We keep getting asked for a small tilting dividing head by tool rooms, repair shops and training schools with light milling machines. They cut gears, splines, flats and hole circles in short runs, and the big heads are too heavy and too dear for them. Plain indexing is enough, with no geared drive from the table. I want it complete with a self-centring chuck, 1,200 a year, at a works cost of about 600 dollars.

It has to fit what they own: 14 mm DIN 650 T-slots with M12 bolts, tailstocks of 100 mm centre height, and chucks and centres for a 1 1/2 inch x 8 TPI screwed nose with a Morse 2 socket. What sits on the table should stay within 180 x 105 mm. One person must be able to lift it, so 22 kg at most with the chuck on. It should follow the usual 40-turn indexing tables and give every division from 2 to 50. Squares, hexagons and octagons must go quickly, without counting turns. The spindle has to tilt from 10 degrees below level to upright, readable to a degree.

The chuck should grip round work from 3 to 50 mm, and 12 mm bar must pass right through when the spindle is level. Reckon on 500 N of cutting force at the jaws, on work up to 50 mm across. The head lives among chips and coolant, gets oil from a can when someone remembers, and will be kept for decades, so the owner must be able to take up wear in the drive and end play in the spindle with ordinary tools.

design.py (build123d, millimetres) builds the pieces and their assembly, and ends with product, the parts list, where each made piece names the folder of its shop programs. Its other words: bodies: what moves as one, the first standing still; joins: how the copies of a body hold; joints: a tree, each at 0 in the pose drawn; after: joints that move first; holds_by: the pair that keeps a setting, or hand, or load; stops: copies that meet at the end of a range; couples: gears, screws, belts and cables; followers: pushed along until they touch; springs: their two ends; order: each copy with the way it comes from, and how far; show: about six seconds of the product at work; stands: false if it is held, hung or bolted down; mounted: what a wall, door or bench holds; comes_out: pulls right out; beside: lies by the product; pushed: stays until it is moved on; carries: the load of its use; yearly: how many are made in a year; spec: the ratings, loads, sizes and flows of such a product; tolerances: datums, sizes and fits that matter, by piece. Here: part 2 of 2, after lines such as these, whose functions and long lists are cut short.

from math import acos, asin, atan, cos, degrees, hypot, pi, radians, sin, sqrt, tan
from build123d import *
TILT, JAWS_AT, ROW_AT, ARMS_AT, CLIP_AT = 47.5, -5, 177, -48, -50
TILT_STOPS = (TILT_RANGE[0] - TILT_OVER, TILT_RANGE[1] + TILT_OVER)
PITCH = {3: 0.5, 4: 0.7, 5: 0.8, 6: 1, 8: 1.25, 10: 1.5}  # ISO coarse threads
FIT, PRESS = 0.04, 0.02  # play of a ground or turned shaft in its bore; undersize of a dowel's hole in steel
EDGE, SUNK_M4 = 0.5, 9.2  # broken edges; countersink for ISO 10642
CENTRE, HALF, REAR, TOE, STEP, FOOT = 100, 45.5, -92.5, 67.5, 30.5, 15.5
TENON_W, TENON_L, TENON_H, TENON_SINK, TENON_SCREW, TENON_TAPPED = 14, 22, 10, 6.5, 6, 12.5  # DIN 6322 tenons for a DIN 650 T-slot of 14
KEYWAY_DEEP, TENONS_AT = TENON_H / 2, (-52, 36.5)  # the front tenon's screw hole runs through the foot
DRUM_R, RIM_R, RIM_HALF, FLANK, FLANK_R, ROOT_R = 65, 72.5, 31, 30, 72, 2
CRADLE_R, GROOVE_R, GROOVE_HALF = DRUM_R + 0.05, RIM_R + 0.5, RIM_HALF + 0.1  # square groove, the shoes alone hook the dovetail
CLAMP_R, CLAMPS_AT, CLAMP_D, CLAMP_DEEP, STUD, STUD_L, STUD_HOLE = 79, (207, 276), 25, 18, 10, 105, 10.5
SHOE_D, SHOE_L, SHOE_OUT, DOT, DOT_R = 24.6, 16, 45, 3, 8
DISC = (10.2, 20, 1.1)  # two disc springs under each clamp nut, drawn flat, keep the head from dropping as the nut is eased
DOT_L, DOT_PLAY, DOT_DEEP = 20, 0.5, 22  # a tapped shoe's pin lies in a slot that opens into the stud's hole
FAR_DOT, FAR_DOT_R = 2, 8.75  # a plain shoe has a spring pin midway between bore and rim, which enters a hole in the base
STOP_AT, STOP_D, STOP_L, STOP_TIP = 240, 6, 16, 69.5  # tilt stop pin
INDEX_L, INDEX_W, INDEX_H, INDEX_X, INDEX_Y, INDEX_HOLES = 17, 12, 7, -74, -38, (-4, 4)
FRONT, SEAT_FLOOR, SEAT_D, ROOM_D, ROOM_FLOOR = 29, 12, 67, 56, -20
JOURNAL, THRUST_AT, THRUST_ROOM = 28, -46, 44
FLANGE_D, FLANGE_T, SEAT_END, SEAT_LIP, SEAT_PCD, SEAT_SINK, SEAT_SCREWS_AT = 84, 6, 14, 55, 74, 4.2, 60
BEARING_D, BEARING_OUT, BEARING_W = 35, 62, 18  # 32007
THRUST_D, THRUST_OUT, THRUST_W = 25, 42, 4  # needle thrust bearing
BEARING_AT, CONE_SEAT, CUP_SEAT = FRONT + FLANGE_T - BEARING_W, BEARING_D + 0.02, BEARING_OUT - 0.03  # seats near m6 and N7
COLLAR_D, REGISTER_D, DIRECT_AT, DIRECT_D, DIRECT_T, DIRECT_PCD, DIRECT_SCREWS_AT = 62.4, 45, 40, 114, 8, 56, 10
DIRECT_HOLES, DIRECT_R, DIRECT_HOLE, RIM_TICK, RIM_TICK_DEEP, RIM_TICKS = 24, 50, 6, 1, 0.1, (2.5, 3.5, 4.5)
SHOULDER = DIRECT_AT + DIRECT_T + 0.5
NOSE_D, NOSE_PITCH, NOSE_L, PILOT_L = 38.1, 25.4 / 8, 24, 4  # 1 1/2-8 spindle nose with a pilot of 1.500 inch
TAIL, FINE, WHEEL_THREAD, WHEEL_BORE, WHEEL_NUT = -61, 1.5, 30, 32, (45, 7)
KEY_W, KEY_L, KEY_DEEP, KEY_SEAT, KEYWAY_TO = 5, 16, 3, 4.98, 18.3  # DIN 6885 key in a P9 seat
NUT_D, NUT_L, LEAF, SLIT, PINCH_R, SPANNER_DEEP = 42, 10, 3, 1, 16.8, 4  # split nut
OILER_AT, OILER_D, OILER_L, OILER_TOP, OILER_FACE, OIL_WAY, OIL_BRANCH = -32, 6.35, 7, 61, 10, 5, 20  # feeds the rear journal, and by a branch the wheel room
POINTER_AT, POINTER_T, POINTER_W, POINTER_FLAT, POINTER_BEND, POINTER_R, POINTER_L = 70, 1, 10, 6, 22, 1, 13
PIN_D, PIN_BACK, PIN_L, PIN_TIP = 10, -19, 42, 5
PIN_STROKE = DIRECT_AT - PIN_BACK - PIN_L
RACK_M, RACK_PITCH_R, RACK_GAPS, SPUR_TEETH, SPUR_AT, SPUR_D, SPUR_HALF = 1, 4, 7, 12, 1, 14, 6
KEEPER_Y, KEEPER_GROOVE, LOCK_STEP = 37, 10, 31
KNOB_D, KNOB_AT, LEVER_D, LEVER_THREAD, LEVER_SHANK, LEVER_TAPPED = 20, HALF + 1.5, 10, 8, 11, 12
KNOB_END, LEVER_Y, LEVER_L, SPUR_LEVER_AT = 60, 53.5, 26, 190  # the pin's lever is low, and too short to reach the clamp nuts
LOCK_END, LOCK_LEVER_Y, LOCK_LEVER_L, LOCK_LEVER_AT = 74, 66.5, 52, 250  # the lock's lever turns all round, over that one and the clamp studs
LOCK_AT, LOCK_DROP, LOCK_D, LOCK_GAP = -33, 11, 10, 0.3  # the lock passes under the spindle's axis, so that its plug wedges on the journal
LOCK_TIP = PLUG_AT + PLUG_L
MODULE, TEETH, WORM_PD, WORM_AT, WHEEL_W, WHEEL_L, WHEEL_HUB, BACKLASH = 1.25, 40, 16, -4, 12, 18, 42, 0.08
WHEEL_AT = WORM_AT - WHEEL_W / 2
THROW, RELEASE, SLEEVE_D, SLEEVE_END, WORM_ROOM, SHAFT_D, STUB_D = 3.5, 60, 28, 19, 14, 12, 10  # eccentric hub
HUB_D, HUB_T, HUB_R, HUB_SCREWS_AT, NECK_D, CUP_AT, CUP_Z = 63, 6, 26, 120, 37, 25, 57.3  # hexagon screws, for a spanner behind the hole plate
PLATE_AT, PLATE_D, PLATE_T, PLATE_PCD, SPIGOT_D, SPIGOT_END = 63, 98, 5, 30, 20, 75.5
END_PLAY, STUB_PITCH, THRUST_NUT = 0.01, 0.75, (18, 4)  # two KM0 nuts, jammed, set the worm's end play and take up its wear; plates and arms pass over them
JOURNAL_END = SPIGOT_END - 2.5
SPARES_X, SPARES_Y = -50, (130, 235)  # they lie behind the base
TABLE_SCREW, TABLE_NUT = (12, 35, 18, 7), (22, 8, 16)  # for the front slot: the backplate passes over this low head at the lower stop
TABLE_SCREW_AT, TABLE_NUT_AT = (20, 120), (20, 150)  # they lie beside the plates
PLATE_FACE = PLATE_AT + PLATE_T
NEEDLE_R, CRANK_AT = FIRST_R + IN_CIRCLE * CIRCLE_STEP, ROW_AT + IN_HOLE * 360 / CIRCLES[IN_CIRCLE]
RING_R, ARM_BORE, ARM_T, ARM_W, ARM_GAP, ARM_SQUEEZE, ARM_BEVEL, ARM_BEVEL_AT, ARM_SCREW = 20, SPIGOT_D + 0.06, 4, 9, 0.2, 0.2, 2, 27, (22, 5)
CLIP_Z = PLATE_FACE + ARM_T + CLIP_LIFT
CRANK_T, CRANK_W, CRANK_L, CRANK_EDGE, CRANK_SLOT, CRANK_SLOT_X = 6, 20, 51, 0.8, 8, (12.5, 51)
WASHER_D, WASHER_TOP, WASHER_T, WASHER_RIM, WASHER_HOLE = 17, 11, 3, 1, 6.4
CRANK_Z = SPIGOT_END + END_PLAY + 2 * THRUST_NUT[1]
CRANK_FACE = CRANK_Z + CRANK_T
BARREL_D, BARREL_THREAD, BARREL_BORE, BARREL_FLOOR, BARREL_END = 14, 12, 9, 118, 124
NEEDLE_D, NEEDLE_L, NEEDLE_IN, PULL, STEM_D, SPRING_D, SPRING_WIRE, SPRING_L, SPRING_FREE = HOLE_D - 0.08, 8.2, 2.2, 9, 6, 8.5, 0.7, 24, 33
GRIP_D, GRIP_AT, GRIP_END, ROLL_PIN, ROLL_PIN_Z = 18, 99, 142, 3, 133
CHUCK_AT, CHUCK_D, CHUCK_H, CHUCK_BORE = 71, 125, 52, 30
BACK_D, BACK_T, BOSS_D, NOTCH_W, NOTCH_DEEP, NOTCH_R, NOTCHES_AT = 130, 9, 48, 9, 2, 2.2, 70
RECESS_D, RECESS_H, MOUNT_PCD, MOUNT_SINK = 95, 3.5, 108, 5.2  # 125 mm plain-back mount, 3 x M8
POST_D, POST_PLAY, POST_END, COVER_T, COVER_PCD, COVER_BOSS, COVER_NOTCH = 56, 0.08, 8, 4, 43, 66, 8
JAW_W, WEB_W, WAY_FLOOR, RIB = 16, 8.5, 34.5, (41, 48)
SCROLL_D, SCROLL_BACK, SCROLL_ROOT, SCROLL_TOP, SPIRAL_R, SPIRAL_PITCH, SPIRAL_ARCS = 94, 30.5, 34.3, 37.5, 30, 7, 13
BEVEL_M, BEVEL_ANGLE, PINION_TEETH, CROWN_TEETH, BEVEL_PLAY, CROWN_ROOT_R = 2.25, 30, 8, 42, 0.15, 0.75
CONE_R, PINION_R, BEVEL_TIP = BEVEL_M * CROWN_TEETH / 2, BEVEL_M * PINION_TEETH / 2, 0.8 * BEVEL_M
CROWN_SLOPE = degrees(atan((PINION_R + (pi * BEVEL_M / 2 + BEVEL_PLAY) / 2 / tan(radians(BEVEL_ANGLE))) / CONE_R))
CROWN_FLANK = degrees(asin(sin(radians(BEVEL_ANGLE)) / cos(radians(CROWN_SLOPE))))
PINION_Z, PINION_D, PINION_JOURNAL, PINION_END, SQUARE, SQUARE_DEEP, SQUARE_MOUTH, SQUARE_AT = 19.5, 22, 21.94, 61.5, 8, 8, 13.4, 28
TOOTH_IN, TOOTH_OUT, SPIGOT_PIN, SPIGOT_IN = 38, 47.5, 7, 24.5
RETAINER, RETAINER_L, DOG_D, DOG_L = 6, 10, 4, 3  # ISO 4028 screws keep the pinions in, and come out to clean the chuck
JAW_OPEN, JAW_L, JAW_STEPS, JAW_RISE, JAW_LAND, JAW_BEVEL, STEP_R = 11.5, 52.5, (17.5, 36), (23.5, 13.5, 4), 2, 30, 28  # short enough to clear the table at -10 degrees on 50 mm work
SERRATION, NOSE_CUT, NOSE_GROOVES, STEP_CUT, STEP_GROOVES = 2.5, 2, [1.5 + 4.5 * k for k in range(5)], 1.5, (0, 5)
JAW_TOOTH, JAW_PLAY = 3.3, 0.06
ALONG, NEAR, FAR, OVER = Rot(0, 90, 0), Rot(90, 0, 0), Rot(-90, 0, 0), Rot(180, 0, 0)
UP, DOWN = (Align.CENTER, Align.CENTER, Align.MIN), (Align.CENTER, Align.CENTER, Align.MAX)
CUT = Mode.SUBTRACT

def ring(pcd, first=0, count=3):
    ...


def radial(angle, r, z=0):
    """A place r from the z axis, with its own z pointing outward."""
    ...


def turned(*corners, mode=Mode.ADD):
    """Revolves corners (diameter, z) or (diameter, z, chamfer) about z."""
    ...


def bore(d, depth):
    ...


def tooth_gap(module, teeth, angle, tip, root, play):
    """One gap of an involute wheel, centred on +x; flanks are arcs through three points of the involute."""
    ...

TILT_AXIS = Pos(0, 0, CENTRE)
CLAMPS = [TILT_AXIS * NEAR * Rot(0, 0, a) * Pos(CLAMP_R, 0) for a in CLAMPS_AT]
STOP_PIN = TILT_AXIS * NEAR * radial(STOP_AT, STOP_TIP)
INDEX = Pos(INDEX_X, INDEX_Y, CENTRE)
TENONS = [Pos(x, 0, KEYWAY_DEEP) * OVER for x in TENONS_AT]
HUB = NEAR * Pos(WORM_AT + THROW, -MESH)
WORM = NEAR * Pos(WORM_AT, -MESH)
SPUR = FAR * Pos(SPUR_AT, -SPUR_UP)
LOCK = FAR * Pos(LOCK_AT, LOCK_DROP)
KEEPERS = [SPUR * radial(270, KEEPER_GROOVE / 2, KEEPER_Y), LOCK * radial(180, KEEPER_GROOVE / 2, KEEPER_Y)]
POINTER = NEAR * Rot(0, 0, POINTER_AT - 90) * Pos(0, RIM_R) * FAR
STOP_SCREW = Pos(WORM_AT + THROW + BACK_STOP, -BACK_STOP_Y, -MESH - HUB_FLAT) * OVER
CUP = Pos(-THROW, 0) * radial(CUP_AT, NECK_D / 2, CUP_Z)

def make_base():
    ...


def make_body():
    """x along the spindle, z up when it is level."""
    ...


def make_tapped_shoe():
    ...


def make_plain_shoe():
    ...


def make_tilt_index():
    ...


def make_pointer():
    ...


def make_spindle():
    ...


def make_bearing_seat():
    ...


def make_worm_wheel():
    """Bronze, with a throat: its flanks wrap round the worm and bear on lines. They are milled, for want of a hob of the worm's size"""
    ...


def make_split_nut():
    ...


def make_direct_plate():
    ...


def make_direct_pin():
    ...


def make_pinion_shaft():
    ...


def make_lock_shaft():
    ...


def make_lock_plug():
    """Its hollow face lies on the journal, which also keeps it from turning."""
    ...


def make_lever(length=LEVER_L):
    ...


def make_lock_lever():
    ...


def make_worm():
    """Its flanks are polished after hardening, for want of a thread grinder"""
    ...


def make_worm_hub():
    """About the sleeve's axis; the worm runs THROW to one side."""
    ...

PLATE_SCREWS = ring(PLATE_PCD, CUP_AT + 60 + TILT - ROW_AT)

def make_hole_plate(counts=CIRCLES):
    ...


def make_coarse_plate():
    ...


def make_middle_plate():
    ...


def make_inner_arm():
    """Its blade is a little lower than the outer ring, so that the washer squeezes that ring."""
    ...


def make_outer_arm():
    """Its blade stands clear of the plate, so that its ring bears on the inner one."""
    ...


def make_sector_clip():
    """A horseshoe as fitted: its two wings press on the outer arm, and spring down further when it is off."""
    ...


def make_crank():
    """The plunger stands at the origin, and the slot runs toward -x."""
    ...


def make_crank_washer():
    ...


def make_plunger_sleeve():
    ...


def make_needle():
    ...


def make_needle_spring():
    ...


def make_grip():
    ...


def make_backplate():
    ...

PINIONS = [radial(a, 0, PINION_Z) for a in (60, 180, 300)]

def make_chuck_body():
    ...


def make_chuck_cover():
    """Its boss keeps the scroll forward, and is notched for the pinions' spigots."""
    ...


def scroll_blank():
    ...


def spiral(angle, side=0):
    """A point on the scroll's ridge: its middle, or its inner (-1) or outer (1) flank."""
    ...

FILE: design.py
def make_scroll():
    """Bore and both faces are ground after hardening; no wheel here follows the spiral or the jaws' teeth"""
    last, lean = 60 * SPIRAL_ARCS, tan(radians(CROWN_FLANK))
    with BuildPart() as gap:
        with BuildSketch(Plane.YZ) as vee:
            Polygon((0, 0), (-6 * lean, -6), (6 * lean, -6), align=None)
            fillet(vee.vertices().sort_by(Axis.Y)[-1], CROWN_ROOT_R)
        extrude(amount=SCROLL_D)
    with BuildPart() as scroll:
        add(scroll_blank())
        with Locations((0, 0, SCROLL_ROOT)):
            Cylinder(SCROLL_D, SCROLL_TOP, align=UP, mode=CUT)
        with BuildSketch(Plane.XY.offset(SCROLL_ROOT)):
            with BuildLine():
                for side in (1, -1):
                    for a in range(0, last, 60):
                        ThreePointArc(spiral(a, side), spiral(a + 30, side), spiral(a + 60, side))
                SagittaArc(spiral(0, 1), spiral(0, -1), SPIRAL_PITCH / 4)
                SagittaArc(spiral(last, -1), spiral(last, 1), SPIRAL_PITCH / 4)
            make_face()
        extrude(amount=SCROLL_TOP - SCROLL_ROOT)
        add([Pos(0, 0, PINION_Z) * Rot(0, 0, 360 * k / CROWN_TEETH) * Rot(0, -CROWN_SLOPE, 0) * Pos(POST_D / 2, 0) * gap.part
             for k in range(CROWN_TEETH)], mode=CUT)
    return scroll.part

def chuck_pinion_blank():
    """z is the distance from the chuck's axis."""
    tip, d, groove = lambda z: 2 * (PINION_R + BEVEL_TIP) * z / CONE_R, PINION_JOURNAL, (MOUNT_PCD - DOG_D) / 2 - 0.1
    with BuildPart() as blank:
        turned((0, SPIGOT_IN), (SPIGOT_PIN - 0.2, SPIGOT_IN, EDGE), (SPIGOT_PIN - 0.2, TOOTH_IN), (tip(TOOTH_IN), TOOTH_IN),
               (d, d / tip(1)), (d, groove), (PINION_D - 4, groove), (PINION_D - 4, groove + DOG_D + 0.2),
               (d, groove + DOG_D + 0.2), (d, PINION_END, 1), (SQUARE_MOUTH, PINION_END), (SQUARE + 0.2, PINION_END - 1.5),
               (SQUARE + 0.2, PINION_END - SQUARE_DEEP - 2), (0, PINION_END - SQUARE_DEEP - 2))
    return blank.part


def pinion_gap(z):
    """The gap between two bevel teeth at z."""
    k = z / CONE_R
    return tooth_gap(BEVEL_M * k, PINION_TEETH, BEVEL_ANGLE, (PINION_R + BEVEL_TIP) * k, (PINION_R - BEVEL_M) * k, BEVEL_PLAY * k)


def make_chuck_pinion():
    with BuildPart() as gap:
        loft([Pos(0, 0, z) * pinion_gap(z) for z in (TOOTH_IN - 1, TOOTH_OUT)], ruled=True)
    with BuildPart() as pinion:
        add(chuck_pinion_blank())
        with PolarLocations(0, PINION_TEETH, 180 / PINION_TEETH):
            add(gap.part, mode=CUT)
        with Locations(Pos(0, 0, PINION_END) * Rot(0, 0, SQUARE_AT)):  # for an 8 mm square chuck key
            Box(SQUARE, SQUARE, SQUARE_DEEP, align=DOWN, mode=CUT)
    return pinion.part


def jaw_teeth(number):
    """Middles of a jaw's teeth from its nose: each jaw's lie a third of a pitch further out."""
    first = (SPIRAL_R - JAW_OPEN + SPIRAL_PITCH * (number / 3 + 1 / 2)) % SPIRAL_PITCH + SPIRAL_PITCH
    return [x for k in range(7) if (x := first + k * SPIRAL_PITCH) < JAW_L - 2]


def make_jaw(number):
    """The nose is on x = 0, and z is the chuck's."""
    half, under, top = (JAW_W - JAW_PLAY) / 2, SCROLL_TOP + 0.2, CHUCK_H + JAW_RISE[0]
    bevel, aside = (half - JAW_LAND / 2) * tan(radians(JAW_BEVEL)), SPIRAL_PITCH / 2 / pi
    tight, wide = POST_D / 2, SCROLL_D / 2  # a tooth's flanks fit the spiral's tightest and widest turn
    with BuildPart() as jaw:
        with BuildSketch(Plane.XY.offset(WAY_FLOOR + 0.2)) as plan:
            Polygon((0, JAW_LAND / 2), (0, -JAW_LAND / 2), (bevel, -half), (JAW_L, -half), (JAW_L, half), (bevel, half), align=None)
        extrude(amount=top - WAY_FLOOR - 0.2)
        with BuildSketch(Plane.XY.offset(under)):
            add(plan.sketch_local)
            for x in jaw_teeth(number):
                with BuildSketch(mode=CUT):
                    with Locations((x + JAW_TOOTH / 2 - tight, aside)):
                        Circle(tight)
                    with Locations((x - JAW_TOOTH / 2 - wide, aside)):
                        Circle(wide, mode=CUT)
        extrude(amount=-under, mode=CUT)
        with Locations(*[(0, side * (WEB_W - 0.3 + JAW_W) / 2, sum(RIB) / 2) for side in (1, -1)]):
            Box(2 * JAW_L, JAW_W, RIB[1] - RIB[0] + JAW_PLAY, mode=CUT)
        for x, rise in zip(JAW_STEPS, JAW_RISE[1:]):
            for z, height, r in [(0, top, STEP_R)] + [(z, SERRATION, STEP_R - STEP_CUT) for z in STEP_GROOVES]:
                with BuildSketch(Plane.XY.offset(CHUCK_H + rise + z)):
                    with Locations((x - 5, 0)):
                        Rectangle(JAW_L, JAW_W, align=(Align.MIN, Align.CENTER))
                    with Locations((x - STEP_R, 0)):
                        Circle(r, mode=CUT)
                extrude(amount=height, mode=CUT)
        with Locations(*[(0, 0, top - z) for z in NOSE_GROOVES]):
            Box(2 * NOSE_CUT, JAW_W, SERRATION, align=DOWN, mode=CUT)
    return jaw.part


def make_first_jaw():
    return make_jaw(0)


def make_second_jaw():
    return make_jaw(1)


def make_third_jaw():
    return make_jaw(2)


# Bought parts
def socket(d, top):
    with BuildSketch(Plane.XY.offset(top)) as hexagon:
        RegularPolygon(d * 0.4, 6, major_radius=False)
    extrude(hexagon.sketch, -d / 2, mode=CUT)


def make_screw(d, length, head=0, height=0, edge=0.4):
    """Cap or button screw; without a head, a set screw."""
    with BuildPart() as screw:
        turned((0, -length), (d, -length, d / 10), (d, 0), *([(head, 0), (head, height, edge)] if head else []), (0, height))
        socket(d if head else 0.6 * d, height)
    return screw.part


def make_sunk_screw(d, length, head, cross=False):
    with BuildPart() as screw:
        turned((0, -length), (d, -length, d / 10), (d, (d - head) / 2), (head, 0), (0, 0))
        if cross:
            with PolarLocations(0, 2, 0, 180):
                Box(d, d / 4, d / 3, align=DOWN, mode=CUT)
        else:
            socket(0.8 * d, 0)
    return screw.part


def make_ring(inside, outside, height, sink=0):
    with BuildPart() as washer:
        turned((inside, 0), (outside, 0), (outside, height), (inside, height, sink) if sink else (inside, height))
    return washer.part


def make_dowel(d, length):
    with BuildPart() as dowel:
        turned((0, 0), (d, 0, d / 10), (d, length, d / 10), (0, length))
    return dowel.part


def make_nut(d, flats, height):
    with BuildPart() as nut:
        with BuildSketch():
            RegularPolygon(flats / 2, 6, major_radius=False)
        extrude(amount=height)
        turned((d, 0), (flats + 3, 0, 1.5), (flats + 3, height, 1.5), (d, height), mode=Mode.INTERSECT)
    return nut.part


def make_hex_screw(d, length, flats, height):
    with BuildPart() as screw:
        add(make_nut(d, flats, height))
        turned((0, -length), (d, -length, d / 10), (d, height), (0, height))
    return screw.part


def make_lock_nut(d, outside, height, notch):
    with BuildPart() as nut:
        add(make_ring(d, outside, height))
        with PolarLocations(outside / 2, 4):
            Box(4, notch, height, align=UP, mode=CUT)
    return nut.part


def make_retaining_screw():
    with BuildPart() as screw:
        turned((0, -RETAINER_L), (DOG_D, -RETAINER_L), (DOG_D, DOG_L - RETAINER_L), (RETAINER, DOG_L - RETAINER_L, 0.6), (RETAINER, 0), (0, 0))
        socket(0.6 * RETAINER, 0)
    return screw.part


def make_clamp_stud():
    with BuildPart() as stud:
        with Locations((0, 0, -STUD)):
            Sphere(STUD)  # rounded end
            Cylinder(STUD, STUD_L, align=DOWN)
        Cylinder(STUD / 2, STUD_L, align=DOWN, mode=Mode.INTERSECT)
    return stud.part


def make_table_nut():
    width, flange, height = TABLE_NUT
    with BuildPart() as nut:
        Box(width, width, flange, align=UP)
        Box(width, TENON_W - 0.3, height, align=UP)
        with Locations((0, 0, height)):
            bore(TABLE_SCREW[0], height)
    return nut.part

def make_tenon():
    with BuildPart() as tenon:
        Box(TENON_L, TENON_W - 0.01, TENON_H, align=UP)
        with Locations((0, 0, TENON_H)):
            bore(11, TENON_SINK)
            bore(6.6, TENON_H)
    return tenon.part


def make_key():
    with BuildPart() as key:
        with BuildSketch():
            SlotOverall(KEY_L, KEY_W)
        extrude(amount=KEY_W)
    return key.part

def make_bearing_ring(inner):
    """The cone with its rollers, or the cup."""
    with BuildPart() as race:
        if inner:
            turned((BEARING_D, 0), (50, 0), (57, 14), (57, 16), (46, 16), (46, BEARING_W), (BEARING_D, BEARING_W, EDGE))
        else:
            turned((50.1, 0), (BEARING_OUT, 0, EDGE), (BEARING_OUT, 14), (57.1, 14))
    return race.part


def make_oil_cup():
    with BuildPart() as cup:
        turned((2, -5), (5, -5), (5, 0), (7, 0), (7, 3), (9, 5), (9, 11), (10, 11), (10, 12.5, EDGE), (0, 12.5), (0, 11), (7, 11), (7, 6), (2, 4))
    return cup.part


def make_oiler():
    with BuildPart() as oiler:
        turned((0, -OILER_L), (OILER_D, -OILER_L, 0.3), (OILER_D, 0), (3.5, 0), (3.5, -1), (0, -1))
        with Locations((0, 0, -1.5)):
            Sphere(2)
    return oiler.part


# Places in the product
SOLE = Pos(0, 0, TENON_H - KEYWAY_DEEP)  # the tenons reach below it, into the table's T-slot
HEAD = SOLE * TILT_AXIS * Rot(0, -TILT, 0)
STUDS = [SOLE * clamp for clamp in CLAMPS]
AXIAL = HEAD * ALONG
CHUCK = AXIAL * Pos(0, 0, CHUCK_AT) * Rot(0, 0, JAWS_AT)
JAWS = [CHUCK * Rot(0, 0, a) * Pos(JAW_OPEN, 0) for a in (0, 120, 240)]
PLATE, ARMS, CLIP, CRANK = (HEAD * WORM * Rot(0, 0, a - TILT) for a in (ROW_AT, ARMS_AT, CLIP_AT, CRANK_AT))
PLUNGER = CRANK * Pos(NEEDLE_R, 0)
SPLIT_NUT = AXIAL * Pos(0, 0, THRUST_AT - THRUST_W) * OVER
LEVER, LOCK_LEVER = HEAD * SPUR * radial(SPUR_LEVER_AT, KNOB_D / 2, LEVER_Y), HEAD * LOCK * radial(LOCK_LEVER_AT, KNOB_D / 2, LOCK_LEVER_Y)


def up(z):
    return Pos(0, 0, z)


if __name__ == "__main__":
    tapped_shoe, plain_shoe, pinion = make_tapped_shoe(), make_plain_shoe(), make_chuck_pinion()
    sunk_10, sunk_12, set_screw = make_sunk_screw(4, 10, 9), make_sunk_screw(4, 12, 9), make_screw(5, 16)
    assembly = Compound(children=[
        SOLE * make_base(),  # Base-1
        *[SOLE * place * make_tenon() for place in TENONS],  # Tenon
        *[SOLE * place * up(TENON_H - TENON_SINK) * make_screw(TENON_SCREW, 12, 10, 6) for place in TENONS],  # Tenon screw
        SOLE * STOP_PIN * make_dowel(STOP_D, STOP_L),  # Stop pin-1
        *[c * up(SHOE_OUT) * tapped_shoe for c in STUDS],  # Tapped shoe
        *[c * OVER * up(SHOE_OUT) * plain_shoe for c in STUDS],  # Plain shoe
        *[c * Pos(DOT_R, 0, SHOE_OUT - DOT_L) * make_dowel(DOT, DOT_L) for c in STUDS],  # Shoe pin
        *[c * OVER * Pos(FAR_DOT_R, 0, SHOE_OUT - DOT_L) * make_ring(1.2, FAR_DOT, DOT_L) for c in STUDS],  # Plain shoe pin
        *[c * up(SHOE_OUT) * make_clamp_stud() for c in STUDS],  # Clamp stud
        *[c * OVER * up(SHOE_OUT) * make_ring(10.5, 20, 2) for c in STUDS],  # Clamp washer
        *[c * OVER * up(SHOE_OUT + 2 + k * DISC[2]) * make_ring(*DISC) for k in (0, 1) for c in STUDS],  # Disc spring
        *[c * OVER * up(SHOE_OUT + 2 + 2 * DISC[2]) * make_nut(STUD, 16, 8.4) for c in STUDS],  # Clamp nut
        SOLE * INDEX * make_tilt_index(),  # Tilt index-1
        *[SOLE * INDEX * Pos(x, 0, INDEX_H - 3.2) * make_screw(3, 8, 5.5, 3) for x in INDEX_HOLES],  # Index screw
        HEAD * make_body(),  # Body-1
        HEAD * POINTER * make_pointer(),  # Pointer-1
        HEAD * POINTER * up(POINTER_T) * make_screw(5, 10, 9.5, 2.75, 2.2),  # Pointer screw-1
        HEAD * Pos(OILER_AT, 0, OILER_TOP) * make_oiler(),  # Ball oiler-1
        AXIAL * make_bearing_seat(),  # Bearing seat-1
        *[AXIAL * Pos(*p, FRONT + FLANGE_T - SEAT_SINK) * make_screw(4, 12, 7, 4) for p in ring(SEAT_PCD, SEAT_SCREWS_AT)],  # Seat screw
        AXIAL * up(BEARING_AT) * make_bearing_ring(False),  # Bearing cup-1
        AXIAL * up(BEARING_AT) * make_bearing_ring(True),  # Bearing cone-1
        AXIAL * make_spindle(),  # Spindle-1
        AXIAL * radial(0, WHEEL_BORE / 2 - KEY_DEEP, WHEEL_AT + WHEEL_L / 2) * make_key(),  # Key-1
        AXIAL * up(WHEEL_AT) * make_worm_wheel(),  # Worm wheel-1
        AXIAL * up(WHEEL_AT - WHEEL_NUT[1]) * make_lock_nut(WHEEL_THREAD, *WHEEL_NUT, 5),  # Wheel nut-1
        AXIAL * up(THRUST_AT - THRUST_W) * make_ring(THRUST_D, THRUST_OUT, THRUST_W),  # Thrust bearing-1
        SPLIT_NUT * make_split_nut(),  # Split nut-1
        SPLIT_NUT * Pos(PINCH_R, 0, NUT_L) * make_screw(4, 8, 7, 4),  # Pinch screw-1
        AXIAL * up(DIRECT_AT) * make_direct_plate(),  # Direct plate-1
        *[AXIAL * Pos(*p, DIRECT_AT + DIRECT_T - 0.1) * sunk_12 for p in ring(DIRECT_PCD, DIRECT_SCREWS_AT)],  # Direct plate screw
        AXIAL * Pos(-DIRECT_R, 0, PIN_BACK) * make_direct_pin(),  # Direct pin-1
        HEAD * SPUR * make_pinion_shaft(),  # Pinion shaft-1
        HEAD * SPUR * up(HALF) * make_ring(15, 21, KNOB_AT - HALF),  # Wave washer-1
        *[HEAD * keeper * up(16.3) * set_screw for keeper in KEEPERS],  # Keeper screw
        HEAD * LOCK * make_lock_plug(),  # Lock plug-1
        HEAD * LOCK * make_lock_shaft(),  # Lock shaft-1
        LEVER * make_lever(),  # Lever-1
        LOCK_LEVER * make_lock_lever(),  # Lock lever-1
        HEAD * HUB * make_worm_hub(),  # Worm hub-1
        *[HEAD * HUB * Pos(*p, HALF + HUB_T) * make_ring(5.3, 10, 1) for p in ring(2 * HUB_R, HUB_SCREWS_AT, 2)],  # Hub washer
        *[HEAD * HUB * Pos(*p, HALF + HUB_T + 1) * make_hex_screw(5, 16, 8, 3.5) for p in ring(2 * HUB_R, HUB_SCREWS_AT, 2)],  # Hub screw
        HEAD * HUB * CUP * make_oil_cup(),  # Oil cup-1
        HEAD * STOP_SCREW * up(16) * set_screw,  # Backlash screw-1
        HEAD * STOP_SCREW * up(26) * make_screw(5, 10),  # Locking screw-1
        CRANK * make_worm(),  # Worm-1
        *[CRANK * up(CRANK_Z - k * THRUST_NUT[1]) * make_lock_nut(STUB_D, *THRUST_NUT, 3) for k in (2, 1)],  # Thrust nut
        PLATE * up(PLATE_AT) * make_hole_plate(),  # Hole plate-1
        *[PLATE * Pos(*p, PLATE_FACE - 0.1) * sunk_10 for p in PLATE_SCREWS],  # Hole plate screw
        ARMS * up(PLATE_FACE) * make_inner_arm(),  # Inner arm-1
        ARMS * up(PLATE_FACE) * make_outer_arm(),  # Outer arm-1
        ARMS * Pos(*ARM_SCREW, PLATE_FACE + ARM_T) * make_ring(3.2, 9, 1.5, 1.15),  # Arm washer-1
        ARMS * Pos(*ARM_SCREW, PLATE_FACE + ARM_T + 1.5) * make_sunk_screw(3, 5, 5.5, cross=True),  # Arm screw-1
        CLIP * up(CLIP_Z) * make_sector_clip(),  # Sector clip-1
        PLUNGER * up(CRANK_Z) * make_crank(),  # Crank-1
        CRANK * up(CRANK_FACE) * make_crank_washer(),  # Crank washer-1
        CRANK * up(CRANK_FACE + WASHER_T) * make_screw(6, 12, 10, 6),  # Crank screw-1
        PLUNGER * make_plunger_sleeve(),  # Plunger sleeve-1
        PLUNGER * make_needle(),  # Needle-1
        PLUNGER * up(BARREL_FLOOR - SPRING_L) * make_needle_spring(),  # Needle spring-1
        PLUNGER * make_grip(),  # Grip-1
        PLUNGER * radial(0, -8, ROLL_PIN_Z) * make_ring(1.8, ROLL_PIN, 16),  # Roll pin-1
        CHUCK * make_backplate(),  # Backplate-1
        *[CHUCK * Pos(*p, MOUNT_SINK - BACK_T) * OVER * make_screw(8, 16, 13, 5) for p in ring(MOUNT_PCD)],  # Chuck screw
        CHUCK * make_chuck_body(),  # Chuck body-1
        CHUCK * make_scroll(),  # Scroll-1
        *[CHUCK * place * pinion for place in PINIONS],  # Chuck pinion
        *[CHUCK * Pos(*p, 0.2) * OVER * make_retaining_screw() for p in ring(MOUNT_PCD, 60)],  # Retaining screw
        CHUCK * make_chuck_cover(),  # Chuck cover-1
        *[CHUCK * Pos(*p, POST_END - COVER_T + 0.1) * OVER * sunk_12 for p in ring(COVER_PCD)],  # Cover screw
        JAWS[0] * make_first_jaw(),  # First jaw-1
        JAWS[1] * make_second_jaw(),  # Second jaw-1
        JAWS[2] * make_third_jaw(),  # Third jaw-1
        Pos(SPARES_X, SPARES_Y[0]) * make_coarse_plate(),  # Coarse plate-1
        Pos(SPARES_X, SPARES_Y[1]) * make_middle_plate(),  # Middle plate-1
        Pos(*TABLE_SCREW_AT, TABLE_SCREW[3]) * OVER * make_screw(*TABLE_SCREW),  # Table screw-1
        Pos(*TABLE_NUT_AT) * make_table_nut(),  # Table nut-1
    ])


def spot(place):
    return list(place.position)


def way(place):
    return list(place.z_axis.direction)


def about(place):
    return {"at": spot(place), "axis": way(place)}


def copies(name, count):
    return [f"{name}-{k + 1}" for k in range(count)]


def made(name, material, finish, **more):
    return {name: {"folder": name.lower().replace(" ", "_"), "material": material, "finish": finish, **more}}


def bought(name, what, finish="blackened steel", **more):
    return {name: {"bought": what, "finish": finish, **more}}


def thread(male, d, pitch, z0, z1):
    return {"threads": [{"male": male, "d": d, "pitch": pitch, "from": [0, 0, z0], "to": [0, 0, z1]}]}


def put(names, place, travel, **more):
    """A step of assembly: the copies come down the z axis of a place."""
    return {"put": [names] if isinstance(names, str) else names, "from": way(place), "travel": travel, **more}


def held(face, register, size):
    """A piece seats on a face and is centred by a register of a closer size."""
    return {"general": "ISO 2768-mK", "datums": [face, register], "features": [{"at": register, "size": size}]}


def group(name, first, *steps):
    return {"group": name, "steps": [{"put": [first]}, *steps]}


IRON, C45, CASE, FREE, MILD = "cast iron", "steel C45", "case-hardening steel 16MnCr5", "free-cutting steel 11SMnPb30", "mild steel S235"
BRONZE, BRIGHT, BLACK = "phosphor bronze", "steel", "blackened steel"
NICKEL, BLUED = "steel", "#2c4a58 paint"
JAW_NAMES, SPARES = ["First jaw", "Second jaw", "Third jaw"], ["Coarse plate-1", "Middle plate-1", "Table screw-1", "Table nut-1"]
KEY_PER_MM = 360 / SPIRAL_PITCH * CROWN_TEETH / PINION_TEETH
JAW_SHUT, JAW_DRIVEN, JAW_OUT = JAW_LAND / 2 * tan(radians(JAW_BEVEL)) - JAW_OPEN, 16, 40  # past the scroll's last turn a jaw is drawn out by hand
PIN_TURN, LOCK_TURN = degrees(PIN_STROKE / (RACK_M * SPUR_TEETH / 2)), 360 * LOCK_GAP / PITCH[LOCK_D]
ARMS_OPEN = 360 - 2 * degrees(asin(ARM_W / (RING_R + ARM_GAP)))
SLIDE = [NEEDLE_R - x + side * sqrt((STUB_D / 2) ** 2 - (CRANK_SLOT / 2) ** 2) for x, side in zip(CRANK_SLOT_X, (-1, 1))]
PULLED, LEVER_END = {"needle": PULL}, thread(True, LEVER_THREAD, PITCH[LEVER_THREAD], -LEVER_SHANK, -2)
BACKWARD, CRANK_SIDE, FAR_SIDE = AXIAL * OVER, NEAR, FAR
SHOES = [(f"{pin}-{k}", f"{shoe}-{k}", side) for pin, shoe, side in (("Shoe pin", "Tapped shoe", CRANK_SIDE), ("Plain shoe pin", "Plain shoe", FAR_SIDE)) for k in (1, 2)]

product = {
    "name": "Semi-universal dividing head",
    "yearly": 1200,
    "pieces": {
        **made("Base", IRON, BRIGHT), **made("Body", IRON, BRIGHT), **made("Tapped shoe", C45, BLACK, **thread(False, STUD, 1.5, 0, -SHOE_L)),
        **made("Plain shoe", C45, BLACK), **made("Tilt index", MILD, BLACK), **made("Pointer", "stainless steel 304", BRIGHT),
        **made("Spindle", C45, BRIGHT, threads=[*thread(True, NOSE_D, NOSE_PITCH, SHOULDER + PILOT_L + 5, SHOULDER + NOSE_L)["threads"],
                                                *thread(True, THRUST_D, FINE, TAIL, THRUST_AT - THRUST_W)["threads"]]),
        **made("Bearing seat", IRON, "cast iron"), **made("Worm wheel", BRONZE, BRONZE),
        **made("Split nut", FREE, BLACK, **thread(False, THRUST_D, FINE, 0, NUT_L)), **made("Direct plate", C45, BRIGHT),
        **made("Direct pin", C45, BRIGHT), **made("Pinion shaft", C45, BLACK), **made("Lock shaft", FREE, BLACK, **thread(True, LOCK_D, 1.5, LOCK_TIP, LOCK_STEP - 1)),
        **made("Lock plug", "brass C360", "brass"), **made("Lever", FREE, BLACK, **LEVER_END), **made("Lock lever", FREE, BLACK, **LEVER_END),
        **made("Worm", CASE, BRIGHT, **thread(True, STUB_D, STUB_PITCH, JOURNAL_END + 2, CRANK_FACE - 0.5)), **made("Worm hub", IRON, BRIGHT),
        **made("Hole plate", C45, BRIGHT), **made("Coarse plate", C45, BRIGHT), **made("Middle plate", C45, BRIGHT), **made("Crank washer", FREE, BLACK),
        **made("Inner arm", MILD, NICKEL), **made("Outer arm", MILD, NICKEL), **made("Sector clip", "spring steel", BLUED, flexible=True),
        **made("Crank", MILD, NICKEL, **thread(False, BARREL_THREAD, 1, 0, CRANK_T)),
        **made("Plunger sleeve", FREE, BLACK, **thread(True, BARREL_THREAD, 1, CRANK_Z, CRANK_FACE - 1.5)), **made("Needle", C45, BLACK),
        **made("Needle spring", "spring steel", BRIGHT), **made("Grip", FREE, BLACK),

        **made("Backplate", IRON, "cast iron", **thread(False, NOSE_D, NOSE_PITCH, -17, RECESS_H)), **made("Chuck body", IRON, BRIGHT),
        **made("Chuck cover", IRON, "cast iron"), **made("Scroll", CASE, BRIGHT), **made("Chuck pinion", CASE, BRIGHT),
        **made("First jaw", CASE, BRIGHT), **made("Second jaw", CASE, BRIGHT), **made("Third jaw", CASE, BRIGHT),
        **bought("Stop pin", "ISO2338 6x16", BRIGHT), **bought("Shoe pin", "ISO2338 3x20", BRIGHT),
        **bought("Plain shoe pin", "spring pin ISO 8752, 2 x 20", material="steel"),
        **bought("Retaining screw", "dog-point set screw ISO 4028 M6 x 10", material="steel", **thread(True, RETAINER, PITCH[RETAINER], 0, DOG_L - RETAINER_L)),
        **bought("Tenon", "low slot tenon DIN 6322, 14 x 10 x 22", material="steel"), **bought("Tenon screw", "ISO4762 M6x12"),
        **bought("Clamp stud", "ROD M10x105"), **bought("Clamp washer", "ISO7089 M10"), **bought("Clamp nut", "ISO4032 M10"),
        **bought("Disc spring", "disc spring DIN 2093 A 20, 20 x 10.2 x 1.1", material="spring steel"),
        **bought("Table screw", "low-head cap screw DIN 7984 M12 x 35", material="steel", **thread(True, TABLE_SCREW[0], 1.75, 0, -TABLE_SCREW[1])),
        **bought("Table nut", "T-slot nut DIN 508, M12 x 14", material="steel", **thread(False, TABLE_SCREW[0], 1.75, 0, TABLE_NUT[2])),
        **bought("Index screw", "ISO4762 M3x8"), **bought("Pointer screw", "ISO7380 M5x10"), **bought("Seat screw", "ISO4762 M4x12"),
        **bought("Pinch screw", "ISO4762 M4x8"), **bought("Crank screw", "ISO4762 M6x12"),

        **bought("Hub screw", "ISO4017 M5x16"), **bought("Hub washer", "ISO7089 M5"),
        **bought("Direct plate screw", "ISO10642 M4x12", BRIGHT), **bought("Cover screw", "ISO10642 M4x12", BRIGHT),
        **bought("Hole plate screw", "ISO10642 M4x10", BRIGHT), **bought("Keeper screw", "ISO4026 M5x16"), **bought("Backlash screw", "ISO4026 M5x16"),
        **bought("Locking screw", "ISO4026 M5x10"),
        **bought("Wave washer", "wave washer 15 x 21 x 0.2, three waves, free height 2.2", material="spring steel"),
        **bought("Arm screw", "cross-recessed countersunk screw ISO 7046 M3 x 5", BRIGHT, material="steel", **thread(True, 3, 0.5, -1.25, -5)),
        **bought("Chuck screw", "low-head cap screw DIN 7984 M8 x 16", material="steel", **thread(True, 8, 1.25, 0, -16)),
        **bought("Arm washer", "countersunk washer for M3, 9 x 1.5", BRIGHT, material="steel"),
        **bought("Thrust nut", "lock nut KM0, M10 x 0.75", material="steel", **thread(False, STUB_D, STUB_PITCH, 0, THRUST_NUT[1])),
        **bought("Roll pin", "spring pin ISO 8752, 3 x 16", material="steel"), **bought("Key", "parallel key DIN 6885 A, 5 x 5 x 16", BRIGHT, material="steel"),
        **bought("Wheel nut", "lock nut KM6, M30 x 1.5", BRIGHT, material="steel", **thread(False, WHEEL_THREAD, FINE, 0, WHEEL_NUT[1])),
        **bought("Bearing cup", "tapered roller bearing 32007", BRIGHT, material="steel"), **bought("Bearing cone", "tapered roller bearing 32007", BRIGHT, material="steel"),
        **bought("Thrust bearing", "needle thrust bearing AXK 2542 with two AS washers", BRIGHT, material="steel"),
        **bought("Ball oiler", "drive-in ball oiler 1/4 inch", "brass", material="brass"),
        **bought("Oil cup", "lidded oil cup M5", "brass", material="brass", **thread(True, 5, 0.8, 0, -5)),
    },
    # The clamp nuts are slackened to tilt, and the screws of hub, crank and arms to set these
    "bodies": {
        "base": ["Base-1"],
        "head": ["Body-1", "Pointer-1", "Pointer screw-1", "Ball oiler-1", "Bearing seat-1", *copies("Seat screw", 3), "Bearing cup-1", "Wave washer-1",
                 *copies("Keeper screw", 2), *copies("Hub screw", 2), *copies("Hub washer", 2), "Backlash screw-1", "Locking screw-1"],
        "spindle": ["Spindle-1", "Bearing cone-1", "Key-1", "Worm wheel-1", "Wheel nut-1", "Thrust bearing-1", "Split nut-1", "Pinch screw-1", "Direct plate-1",
                    *copies("Direct plate screw", 3), "Backplate-1", *copies("Chuck screw", 3), "Chuck body-1", *copies("Retaining screw", 3), "Chuck cover-1",
                    *copies("Cover screw", 3)],
        "direct pin": ["Direct pin-1"], "pin lever": ["Pinion shaft-1", "Lever-1"], "lock": ["Lock shaft-1", "Lock lever-1"], "plug": ["Lock plug-1"],
        "hub": ["Worm hub-1", "Oil cup-1", "Hole plate-1", *copies("Hole plate screw", 3), "Sector clip-1"],
        "worm": ["Worm-1", *copies("Thrust nut", 2), "Crank washer-1", "Crank screw-1"], "crank": ["Crank-1", "Plunger sleeve-1", "Needle spring-1"],
        "needle": ["Needle-1", "Grip-1", "Roll pin-1"], "inner arm": ["Inner arm-1", "Arm washer-1", "Arm screw-1"], "outer arm": ["Outer arm-1"],
        "scroll": ["Scroll-1"], **{f"pinion {k}": [f"Chuck pinion-{k}"] for k in (1, 2, 3)}, **{name.lower(): [name + "-1"] for name in JAW_NAMES},
    },
    # The stop pin is a light drive fit, m6 in H7, shut in by the rim; it, the oiler and the spring pins are drawn at their holes' size
    "joins": [["Stop pin-1", "Base-1", "press"], *[[pin, shoe, "press"] for pin, shoe, _ in SHOES],
              ["Ball oiler-1", "Body-1", "press"], ["Bearing cup-1", "Bearing seat-1", "press"], ["Bearing cone-1", "Spindle-1", "press"],
              ["Key-1", "Spindle-1", "press"], ["Roll pin-1", "Grip-1", "press"], ["Roll pin-1", "Needle-1", "press"], ["Sector clip-1", "Worm hub-1", "snap"]],
    "joints": [
        # With the chuck on, the last degrees below level need the low table screw in the front slot; it is drawn beside the base
        {"name": "tilt", "type": "hinge", "on": "base", "moves": "head", **about(HEAD * NEAR), "range": [a - TILT for a in TILT_STOPS], "holds_by": ["Plain shoe-1", "Body-1"]},
        {"name": "spindle", "type": "hinge", "on": "head", "moves": "spindle", **about(AXIAL)},
        {"name": "release", "type": "hinge", "on": "head", "moves": "hub", **about(HEAD * HUB), "range": [0, RELEASE], "holds_by": ["Hub washer-1", "Worm hub-1"]},
        {"name": "crank", "type": "hinge", "on": "hub", "moves": "worm", **about(CRANK), "after": PULLED, "holds_by": ["Needle-1", "Hole plate-1"]},
        {"name": "circle", "type": "slide", "on": "worm", "moves": "crank", **about(CRANK * ALONG), "range": [-SLIDE[0], -SLIDE[1]], "after": PULLED,
         "holds_by": ["Crank washer-1", "Crank-1"]},
        {"name": "needle", "type": "slide", "on": "crank", "moves": "needle", **about(PLUNGER), "range": [0, PULL]},
        {"name": "sector", "type": "hinge", "on": "hub", "moves": "inner arm", **about(ARMS), "after": PULLED, "holds_by": ["Sector clip-1", "Outer arm-1"]},
        {"name": "span", "type": "hinge", "on": "inner arm", "moves": "outer arm", **about(ARMS), "range": [-ARMS_OPEN, 0], "after": PULLED,
         "holds_by": ["Arm washer-1", "Outer arm-1"]},
        {"name": "pin lever", "type": "hinge", "on": "head", "moves": "pin lever", **about(HEAD * SPUR), "range": [0, PIN_TURN], "holds_by": ["Wave washer-1", "Pinion shaft-1"]},
        {"name": "direct pin", "type": "slide", "on": "head", "moves": "direct pin", **about(AXIAL * Pos(-DIRECT_R, 0)), "range": [0, PIN_STROKE]},
        {"name": "lock", "type": "screw", "on": "head", "moves": "lock", **about(HEAD * LOCK * OVER), "pitch": PITCH[LOCK_D],
         "range": [-LOCK_TURN, LOCK_TURN]},
        {"name": "plug", "type": "slide", "on": "head", "moves": "plug", **about(HEAD * LOCK * OVER), "range": [-LOCK_GAP, LOCK_GAP]},
        # The key turns on until the jaws leave the scroll; its range is that in which it drives all three both ways
        {"name": "chuck key", "type": "hinge", "on": "spindle", "moves": "pinion 3", **about(CHUCK * PINIONS[2]), "range": [JAW_SHUT * KEY_PER_MM, JAW_DRIVEN * KEY_PER_MM]},
        {"name": "scroll", "type": "hinge", "on": "spindle", "moves": "scroll", **about(CHUCK)},
        *[{"name": f"pinion {k}", "type": "hinge", "on": "spindle", "moves": f"pinion {k}", **about(CHUCK * PINIONS[k - 1])} for k in (1, 2)],
        *[{"name": name.lower(), "type": "slide", "on": "spindle", "moves": name.lower(), **about(jaw * ALONG), "range": [JAW_SHUT, JAW_OUT], "comes_out": True}
          for name, jaw in zip(JAW_NAMES, JAWS)],
    ],
    "stops": [*[{"joint": "tilt", "at": a - TILT, "between": ["Body-1", "Stop pin-1"]} for a in TILT_STOPS],
              {"joint": "release", "at": 0, "between": ["Worm hub-1", "Backlash screw-1"]}, {"joint": "release", "at": RELEASE, "between": ["Worm hub-1", "Hub screw-1"]},
              {"joint": "needle", "at": 0, "between": ["Grip-1", "Plunger sleeve-1"]}, {"joint": "needle", "at": PULL, "between": ["Needle-1", "Plunger sleeve-1"]},
              {"joint": "pin lever", "at": 0, "between": ["Direct pin-1", "Body-1"]}, {"joint": "pin lever", "at": PIN_TURN, "between": ["Direct pin-1", "Direct plate-1"]},
              {"joint": "lock", "at": LOCK_TURN, "between": ["Lock plug-1", "Spindle-1"]}, {"joint": "lock", "at": -LOCK_TURN, "between": ["Lock shaft-1", "Keeper screw-2"]}],
    "couples": [{"follows": "spindle", "drive": "crank", "ratio": 1 / TEETH, "between": ["Worm wheel-1", "Worm-1"]},
                {"follows": "direct pin", "drive": "pin lever", "ratio": PIN_STROKE / PIN_TURN, "between": ["Direct pin-1", "Pinion shaft-1"]},
                {"follows": "scroll", "drive": "chuck key", "ratio": -PINION_TEETH / CROWN_TEETH, "between": ["Scroll-1", "Chuck pinion-3"]},
                *[{"follows": f"pinion {k}", "drive": "scroll", "ratio": -CROWN_TEETH / PINION_TEETH, "between": [f"Chuck pinion-{k}", "Scroll-1"]} for k in (1, 2)],
                *[{"follows": name.lower(), "drive": "scroll", "ratio": -SPIRAL_PITCH / 360, "between": [name + "-1", "Scroll-1"]} for name in JAW_NAMES]],
    "followers": [{"joint": "plug", "between": ["Lock plug-1", "Lock shaft-1"], "pushed": True}],
    "springs": [{"copy": "Needle spring-1", "from": ["needle", spot(PLUNGER * up(BARREL_FLOOR - SPRING_L))], "to": ["crank", spot(PLUNGER * up(BARREL_FLOOR))]}],
    # The wheel is shimmed on its shoulder until its throat is centred on the worm, and the pair is run in; the shims are left out
    # A fitter winds the jaws in last, in their order
    "order": [
        {"put": ["Base-1"]}, put(copies("Tenon", 2), OVER, 10), put(copies("Tenon screw", 2), OVER, 20), put("Stop pin-1", STOP_PIN * OVER, 20),
        group("head", "Body-1",
              group("spindle", "Spindle-1", put("Bearing cone-1", BACKWARD, 100),
                    group("seat", "Bearing seat-1", put("Bearing cup-1", AXIAL, 30)), put("@seat", BACKWARD, 100),
                    put("Key-1", AXIAL * ALONG, 10), put("Worm wheel-1", BACKWARD, 75), put("Wheel nut-1", BACKWARD, 55)),
              put("@spindle", AXIAL, 100), put(copies("Seat screw", 3), AXIAL, 20), put("Thrust bearing-1", BACKWARD, 30),
              put("Split nut-1", BACKWARD, 25), put("Pinch screw-1", BACKWARD, 20), put("Direct pin-1", AXIAL, 55),
              group("pin lever", "Pinion shaft-1", put("Wave washer-1", CRANK_SIDE, 55), put("Lever-1", LEVER, 15)),
              put("@pin lever", FAR_SIDE, 55), put("Keeper screw-1", HEAD, 25), put("Lock plug-1", FAR_SIDE, 45), put("Lock shaft-1", FAR_SIDE, 30),
              put("Keeper screw-2", BACKWARD, 35), put("Lock lever-1", LOCK_LEVER, 12), put("Ball oiler-1", HEAD, 15),
              group("worm", "Worm hub-1", put("Worm-1", FAR_SIDE, 75), put("Thrust nut-1", CRANK_SIDE, 20), put("Thrust nut-2", CRANK_SIDE, 15),
                    put("Oil cup-1", HEAD * HUB * CUP, 8)),
              put("@worm", CRANK_SIDE, 60, turn={**about(HEAD * HUB), "angle": RELEASE}),
              put(copies("Hub washer", 2), CRANK_SIDE, 20), put(copies("Hub screw", 2), CRANK_SIDE, 20),
              put("Backlash screw-1", HEAD * OVER, 35), put("Locking screw-1", HEAD * OVER, 20),
              put("Direct plate-1", AXIAL, 40), put(copies("Direct plate screw", 3), AXIAL, 15),
              put("Pointer-1", HEAD * POINTER, 10), put("Pointer screw-1", HEAD * POINTER, 12)),
        put("@head", STOP_PIN * OVER, 100),
        *[step for k, (pin, shoe, side) in enumerate(SHOES, 1) for step in (group(f"shoe {k}", shoe, put(pin, side, 26)), put(f"@shoe {k}", side, 26))],
        put(copies("Clamp stud", 2), FAR_SIDE, 95), put(copies("Clamp washer", 2), FAR_SIDE, 20),
        put(copies("Disc spring", 4)[:2], FAR_SIDE, 20), put(copies("Disc spring", 4)[2:], FAR_SIDE, 20), put(copies("Clamp nut", 2), FAR_SIDE, 20),
        put("Tilt index-1", INDEX, 10), put(copies("Index screw", 2), INDEX, 14),
        put("Hole plate-1", CRANK_SIDE, 30), put(copies("Hole plate screw", 3), CRANK_SIDE, 15), put("Inner arm-1", CRANK_SIDE, 25), put("Outer arm-1", CRANK_SIDE, 25),
        put("Arm washer-1", CRANK_SIDE, 10), put("Arm screw-1", CRANK_SIDE, 10), put("Sector clip-1", CLIP * FAR * Rot(0, -90, 0), 30),
        group("crank", "Plunger sleeve-1", put("Needle spring-1", FAR_SIDE, 40), put("Needle-1", FAR_SIDE, 65), put("Grip-1", CRANK_SIDE, 45),
              put("Roll pin-1", PLUNGER * ALONG, 20), put("Crank-1", FAR_SIDE, 25)),
        put("@crank", CRANK_SIDE, 25), put("Crank washer-1", CRANK_SIDE, 10), put("Crank screw-1", CRANK_SIDE, 15),
        group("chuck", "Chuck body-1", *[put(name + "-1", jaw * ALONG, 55) for name, jaw in zip(JAW_NAMES, JAWS)], put("Scroll-1", BACKWARD, 45),
              *[put(name, CHUCK * place, 40) for name, place in zip(copies("Chuck pinion", 3), PINIONS)], put(copies("Retaining screw", 3), BACKWARD, 15),
              put("Chuck cover-1", BACKWARD, 35), put(copies("Cover screw", 3), BACKWARD, 20), put("Backplate-1", BACKWARD, 10), put(copies("Chuck screw", 3), BACKWARD, 20)),
        put("@chuck", AXIAL, 30), put(SPARES, Pos(), 10),
    ],
    "show": [{"move": {"chuck key": 6 * KEY_PER_MM}, "seconds": 1}, {"move": {"chuck key": 0}, "seconds": 0.7}, {"move": {"tilt": -TILT}, "seconds": 1},
             {"move": {"needle": PULL}, "seconds": 0.3}, {"move": {"crank": -5 * 360}, "seconds": 2.5, "steady": True}, {"move": {"needle": 0}, "seconds": 0.3},
             {"move": {"lock": LOCK_TURN}, "seconds": 0.3}, {"move": {"tilt": 0}, "seconds": 1}],
    "carries": [{"on": [name + "-1" for name in JAW_NAMES], "newtons": 500}],
    "tolerances": {
        "Base": {"general": "ISO 2768-mK", "datums": [(0, RIM_HALF, 0), (0, TENON_W / 2, KEYWAY_DEEP / 2)],
                 "features": [{"at": (0, -TENON_W / 2, KEYWAY_DEEP / 2), "place": 0.02}, {"at": (0, HALF - 5, CENTRE - CRADLE_R), "position": 0.1}]},
        "Spindle": held((COLLAR_D / 2 - 1, 0, DIRECT_AT), (CONE_SEAT / 2, 0, BEARING_AT + BEARING_W / 2), "js6"),
        "Bearing seat": held((0, SEAT_PCD / 2, FRONT), (CUP_SEAT / 2, 0, BEARING_AT + BEARING_W / 2), "JS7"),
        "Backplate": held((0, MOUNT_PCD / 2, 0), ((RECESS_D - FIT) / 2, 0, RECESS_H / 2), "h8"),
        "Chuck body": held((0, MOUNT_PCD / 2, 0), (RECESS_D / 2, 0, RECESS_H / 2), "H8"),
    },
    "stands": False, "mounted": ["Base-1"], "beside": SPARES,
    "spec": {"grams": 19000, "work": [{"drive": "crank", "by": "hand", "out": "spindle", "travel": 9}]},
}
